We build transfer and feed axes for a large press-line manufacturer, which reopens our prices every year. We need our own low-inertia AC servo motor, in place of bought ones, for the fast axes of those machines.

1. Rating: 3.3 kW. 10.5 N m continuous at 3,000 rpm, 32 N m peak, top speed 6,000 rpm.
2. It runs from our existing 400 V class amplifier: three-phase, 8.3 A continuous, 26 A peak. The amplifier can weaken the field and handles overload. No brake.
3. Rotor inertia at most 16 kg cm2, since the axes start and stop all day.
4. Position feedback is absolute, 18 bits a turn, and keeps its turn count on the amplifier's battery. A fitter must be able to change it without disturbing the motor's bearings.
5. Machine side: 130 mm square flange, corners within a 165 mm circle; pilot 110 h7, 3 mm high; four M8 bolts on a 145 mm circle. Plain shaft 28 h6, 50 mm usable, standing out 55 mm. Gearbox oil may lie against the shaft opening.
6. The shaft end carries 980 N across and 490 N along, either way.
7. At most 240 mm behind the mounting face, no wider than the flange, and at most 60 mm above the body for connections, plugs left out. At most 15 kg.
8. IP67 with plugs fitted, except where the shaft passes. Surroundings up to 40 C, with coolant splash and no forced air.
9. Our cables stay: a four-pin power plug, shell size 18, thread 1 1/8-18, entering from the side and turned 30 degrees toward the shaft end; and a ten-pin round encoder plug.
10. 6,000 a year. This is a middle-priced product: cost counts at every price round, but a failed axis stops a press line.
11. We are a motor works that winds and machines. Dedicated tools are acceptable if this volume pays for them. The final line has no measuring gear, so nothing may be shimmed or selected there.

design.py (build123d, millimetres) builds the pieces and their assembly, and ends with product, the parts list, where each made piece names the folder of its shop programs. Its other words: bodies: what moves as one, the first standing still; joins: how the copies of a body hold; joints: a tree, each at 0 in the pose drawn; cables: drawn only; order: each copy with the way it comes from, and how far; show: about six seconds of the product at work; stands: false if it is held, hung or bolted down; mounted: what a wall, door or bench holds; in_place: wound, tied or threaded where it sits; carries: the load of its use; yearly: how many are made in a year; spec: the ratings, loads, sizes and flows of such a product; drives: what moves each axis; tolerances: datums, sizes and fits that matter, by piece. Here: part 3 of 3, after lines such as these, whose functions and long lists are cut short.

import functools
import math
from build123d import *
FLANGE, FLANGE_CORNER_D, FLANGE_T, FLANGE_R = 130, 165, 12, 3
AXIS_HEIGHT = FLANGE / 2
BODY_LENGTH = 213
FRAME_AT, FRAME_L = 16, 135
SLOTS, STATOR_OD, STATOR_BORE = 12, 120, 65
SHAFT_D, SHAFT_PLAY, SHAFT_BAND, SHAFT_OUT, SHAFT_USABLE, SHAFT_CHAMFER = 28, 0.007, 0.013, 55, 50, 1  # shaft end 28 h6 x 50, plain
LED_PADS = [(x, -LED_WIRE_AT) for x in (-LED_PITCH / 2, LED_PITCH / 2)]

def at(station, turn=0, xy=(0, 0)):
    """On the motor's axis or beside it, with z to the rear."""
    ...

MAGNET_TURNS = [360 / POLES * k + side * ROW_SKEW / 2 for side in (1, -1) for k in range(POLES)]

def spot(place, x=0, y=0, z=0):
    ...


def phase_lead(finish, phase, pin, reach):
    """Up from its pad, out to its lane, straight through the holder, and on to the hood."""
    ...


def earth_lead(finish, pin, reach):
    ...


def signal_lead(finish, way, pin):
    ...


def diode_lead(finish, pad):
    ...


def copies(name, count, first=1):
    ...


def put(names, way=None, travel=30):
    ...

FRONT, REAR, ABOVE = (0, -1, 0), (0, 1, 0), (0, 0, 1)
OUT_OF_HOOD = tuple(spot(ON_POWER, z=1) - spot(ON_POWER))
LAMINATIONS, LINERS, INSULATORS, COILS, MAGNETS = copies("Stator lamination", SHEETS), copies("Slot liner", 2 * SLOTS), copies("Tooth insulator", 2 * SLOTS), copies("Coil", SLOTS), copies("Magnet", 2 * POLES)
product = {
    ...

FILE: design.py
    # Supply: the amplifier in the machine's cabinet gives three phases, 400 V class, 8.3 A rated and 26 A peak; it also holds the overload trip and the forced stop.
    #   Power receptacle pins A, B, C -> red, white and black leads of 2.5 mm2 -> lead holder -> connection ring -> four coils in series a phase -> star point.
    #   Pin D -> green and yellow lead -> earth lug on the rear bracket.
    # Encoder rail: 5 V, 0.1 A from the amplifier, and 3.6 V from its battery for the turn count; the board reports a low battery and its own temperature.
    #   Signal receptacle -> six leads (5 V, 0 V, serial pair, battery, shield) -> keyed plug -> encoder board -> two leads -> infrared diode, 15 mA, pulsed by the sensor on the battery.
    # There is no brake, fan or stop button on the motor.
    "cables": [
        phase_lead("red plastic", 0, 0, 15),
        phase_lead("white plastic", 1, 1, 8),
        phase_lead("black plastic", 2, 2, 8),
        earth_lead("#7fb31e plastic", 3, 17),
        *[signal_lead(f"{colour} plastic", way, pin) for way, (colour, pin) in enumerate((("red", 3), ("black", 7), ("blue", 4), ("yellow", 5), ("orange", 9), ("grey", 6)))],
        diode_lead("black plastic", LED_PADS[0]),
        diode_lead("red plastic", LED_PADS[1]),
    ],
    "order": [
        put("Frame-1"),
        {"group": "wound stator", "steps": [
            put(LAMINATIONS[0]),
            *[put(sheet, REAR, 5) for sheet in LAMINATIONS[1:]],
            # The stack is opened flat on its hinges, and the liners are laid on the teeth with their flaps spread.
            {"put": LINERS[:SLOTS], "in_place": "opened"},
            {"put": LINERS[SLOTS:], "in_place": "opened"},
            put(INSULATORS[:SLOTS], FRONT, 10),
            put(INSULATORS[SLOTS:], REAR, 10),
            # Each tooth is wound in layers and the flaps are folded over; the chain is then closed on a mandrel,
            # and its last joint is laser-welded in the groove. The bead is not drawn
            {"put": COILS, "in_place": "wound"},
            put("Connection ring-1", REAR, 10),
            put("Lead holder-1", REAR, 10),
        ]},
        put("@wound stator", REAR, FRAME_L),  # the fit swells the frame, so its two registers are bored to size after this, true to the stator's bore
        {"group": "rotor", "steps": [
            put("Shaft-1"),
            put("Rotor core-1", FRONT, 150),  # the nests of the press hold both cores by their ribs, at the skew
            put("Rotor core-2", REAR, 90),
            put("Balance ring-1", FRONT, 95),
            put("Balance ring-2", REAR, 35),
            *[put(magnet, spot(at(0, a), x=1) - spot(at(0)), 10) for magnet, a in zip(MAGNETS, MAGNET_TURNS)],
            {"put": ["Magnet wrap-1"], "in_place": "wound"},  # then balanced in two planes to G2.5; the drillings in the rings differ from rotor to rotor and are not drawn
            put(["Rear bearing inner-1", "Rear bearing outer-1"], REAR, 25),
            put("Coupling hub-1", REAR, 10),
            put("Front bracket-1", FRONT, 90),
            put(["Front bearing inner-1", "Front bearing outer-1"], FRONT, 85),  # pressed on both rings at once
            put("Circlip-1", FRONT, 70),
            put("Cover O-ring-1", FRONT, 70),
            {"group": "seal cover", "steps": [put("Seal cover-1"), put("Oil seal-1", FRONT, 15)]},
            put("@seal cover", FRONT, 70),
            put(copies("Seal cover screw", 4), FRONT, 20),
            put("Front O-ring-1", REAR, 160),
        ]},
        put("@rotor", FRONT, 165),
        put(copies("Bracket washer", 4), FRONT, 15),
        put(copies("Bracket screw", 4), FRONT, 35),
        {"group": "rear end", "steps": [
            put("Rear bracket-1"),
            put("Earth lug-1", FRONT, 35),
            put("Earth washer-1", FRONT, 35),
            put("Earth screw-1", FRONT, 45),
            put("Wave washer-1", FRONT, 30),
            put("Bearing O-ring-1", FRONT, 25),
            put("Rear O-ring-1", FRONT, 10),
        ]},
        put("@rear end", REAR, 35),  # the phase leads are drawn out through the pad as it goes on
        put(copies("Bracket washer", 4, 5), REAR, 35),
        put(copies("Bracket screw", 4, 5), REAR, 50),
        put("Hood gasket-1", ABOVE, 10),
        put("Connector hood-1", ABOVE, 10),
        put(copies("Hood washer", 4), ABOVE, 50),
        put(copies("Hood screw", 4), ABOVE, 60),
        put("Power gasket-1", OUT_OF_HOOD, 20),
        put(["Power receptacle-1", *copies("Power contact", 4)], OUT_OF_HOOD, 30),
        put(copies("Power screw", 4), OUT_OF_HOOD, 35),
        put("Coupling slider-1", REAR, 25),
        {"group": "encoder", "steps": [
            put("Encoder base-1"),
            put(["Encoder bearing inner-1", "Encoder bearing outer-1"], FRONT, 15),
            put("Infrared diode-1", FRONT, 15),
            put("Lead bush-1", REAR, 15),
            put("Encoder spindle-1", REAR, 25),
            put("Encoder spacer-1", FRONT, 15),
            put("Encoder wave washer-1", FRONT, 15),
            put(["Encoder bearing inner-2", "Encoder bearing outer-2"], FRONT, 15),  # its inner ring is held against the spacer until the compound has set
            put("Coupling hub-2", FRONT, 10),
            put("Code disc-1", REAR, 10),  # centred within 0.003 by its track on the turning spindle, then set with ultraviolet light
            {"group": "encoder board", "steps": [put("Encoder board-1"), put("Optical sensor-1", FRONT, 5), put("Board socket-1", REAR, 5), put("Sensor mask-1", FRONT, 5)]},
            put("@encoder board", REAR, 10),
            put(copies("Board screw", 4), REAR, 15),  # tightened once the board is aligned on its signals, within the play of its holes
        ]},
        put("@encoder", REAR, 30),  # it stands 2 proud until the shaft is turned and the coupling drops in
        put(copies("Encoder screw", 4), REAR, 25),
        put("Board plug-1", REAR, 10),
        {"group": "encoder cover", "steps": [
            put("Encoder cover-1"),
            put("Encoder O-ring-1", FRONT, 10),
            put("Signal gasket-1", ABOVE, 10),
            put(["Signal receptacle-1", *copies("Signal contact", 10)], ABOVE, 20),
            put(copies("Signal screw", 4), ABOVE, 25),
        ]},
        put("@encoder cover", REAR, 30),
        put(copies("Encoder cover washer", 4), REAR, 30),
        put(copies("Encoder cover screw", 4), REAR, 40),
    ],
    "show": [
        {"move": {"shaft": 90}, "seconds": 0.6},
        {"move": {"shaft": 180}, "seconds": 0.6},
        {"move": {"shaft": 270}, "seconds": 0.6},
        {"move": {"shaft": 1440}, "seconds": 2.2},
        {"move": {"shaft": 0}, "seconds": 2},
    ],
    "stands": False,
    "mounted": ["Front bracket-1"],
    "carries": [{"on": ["Shaft-1"], "newtons": 980}],
    "spec": {
        "size": [FLANGE, BODY_LENGTH + SHAFT_OUT, None],
        "grams": 13000,
        "mates": [["Front bracket-1", "PCD 145"]],
        "volts": 400,
        "watts": 3300,
        "ip": 67,  # with both plugs on, and except where the shaft passes
        "loads": [{"joint": "shaft", "newton_metres": 32}, {"on": "Shaft-1", "newtons": 490, "way": list(REAR), "at": [0, -SHAFT_OUT, AXIS_HEIGHT]}],
    },
}
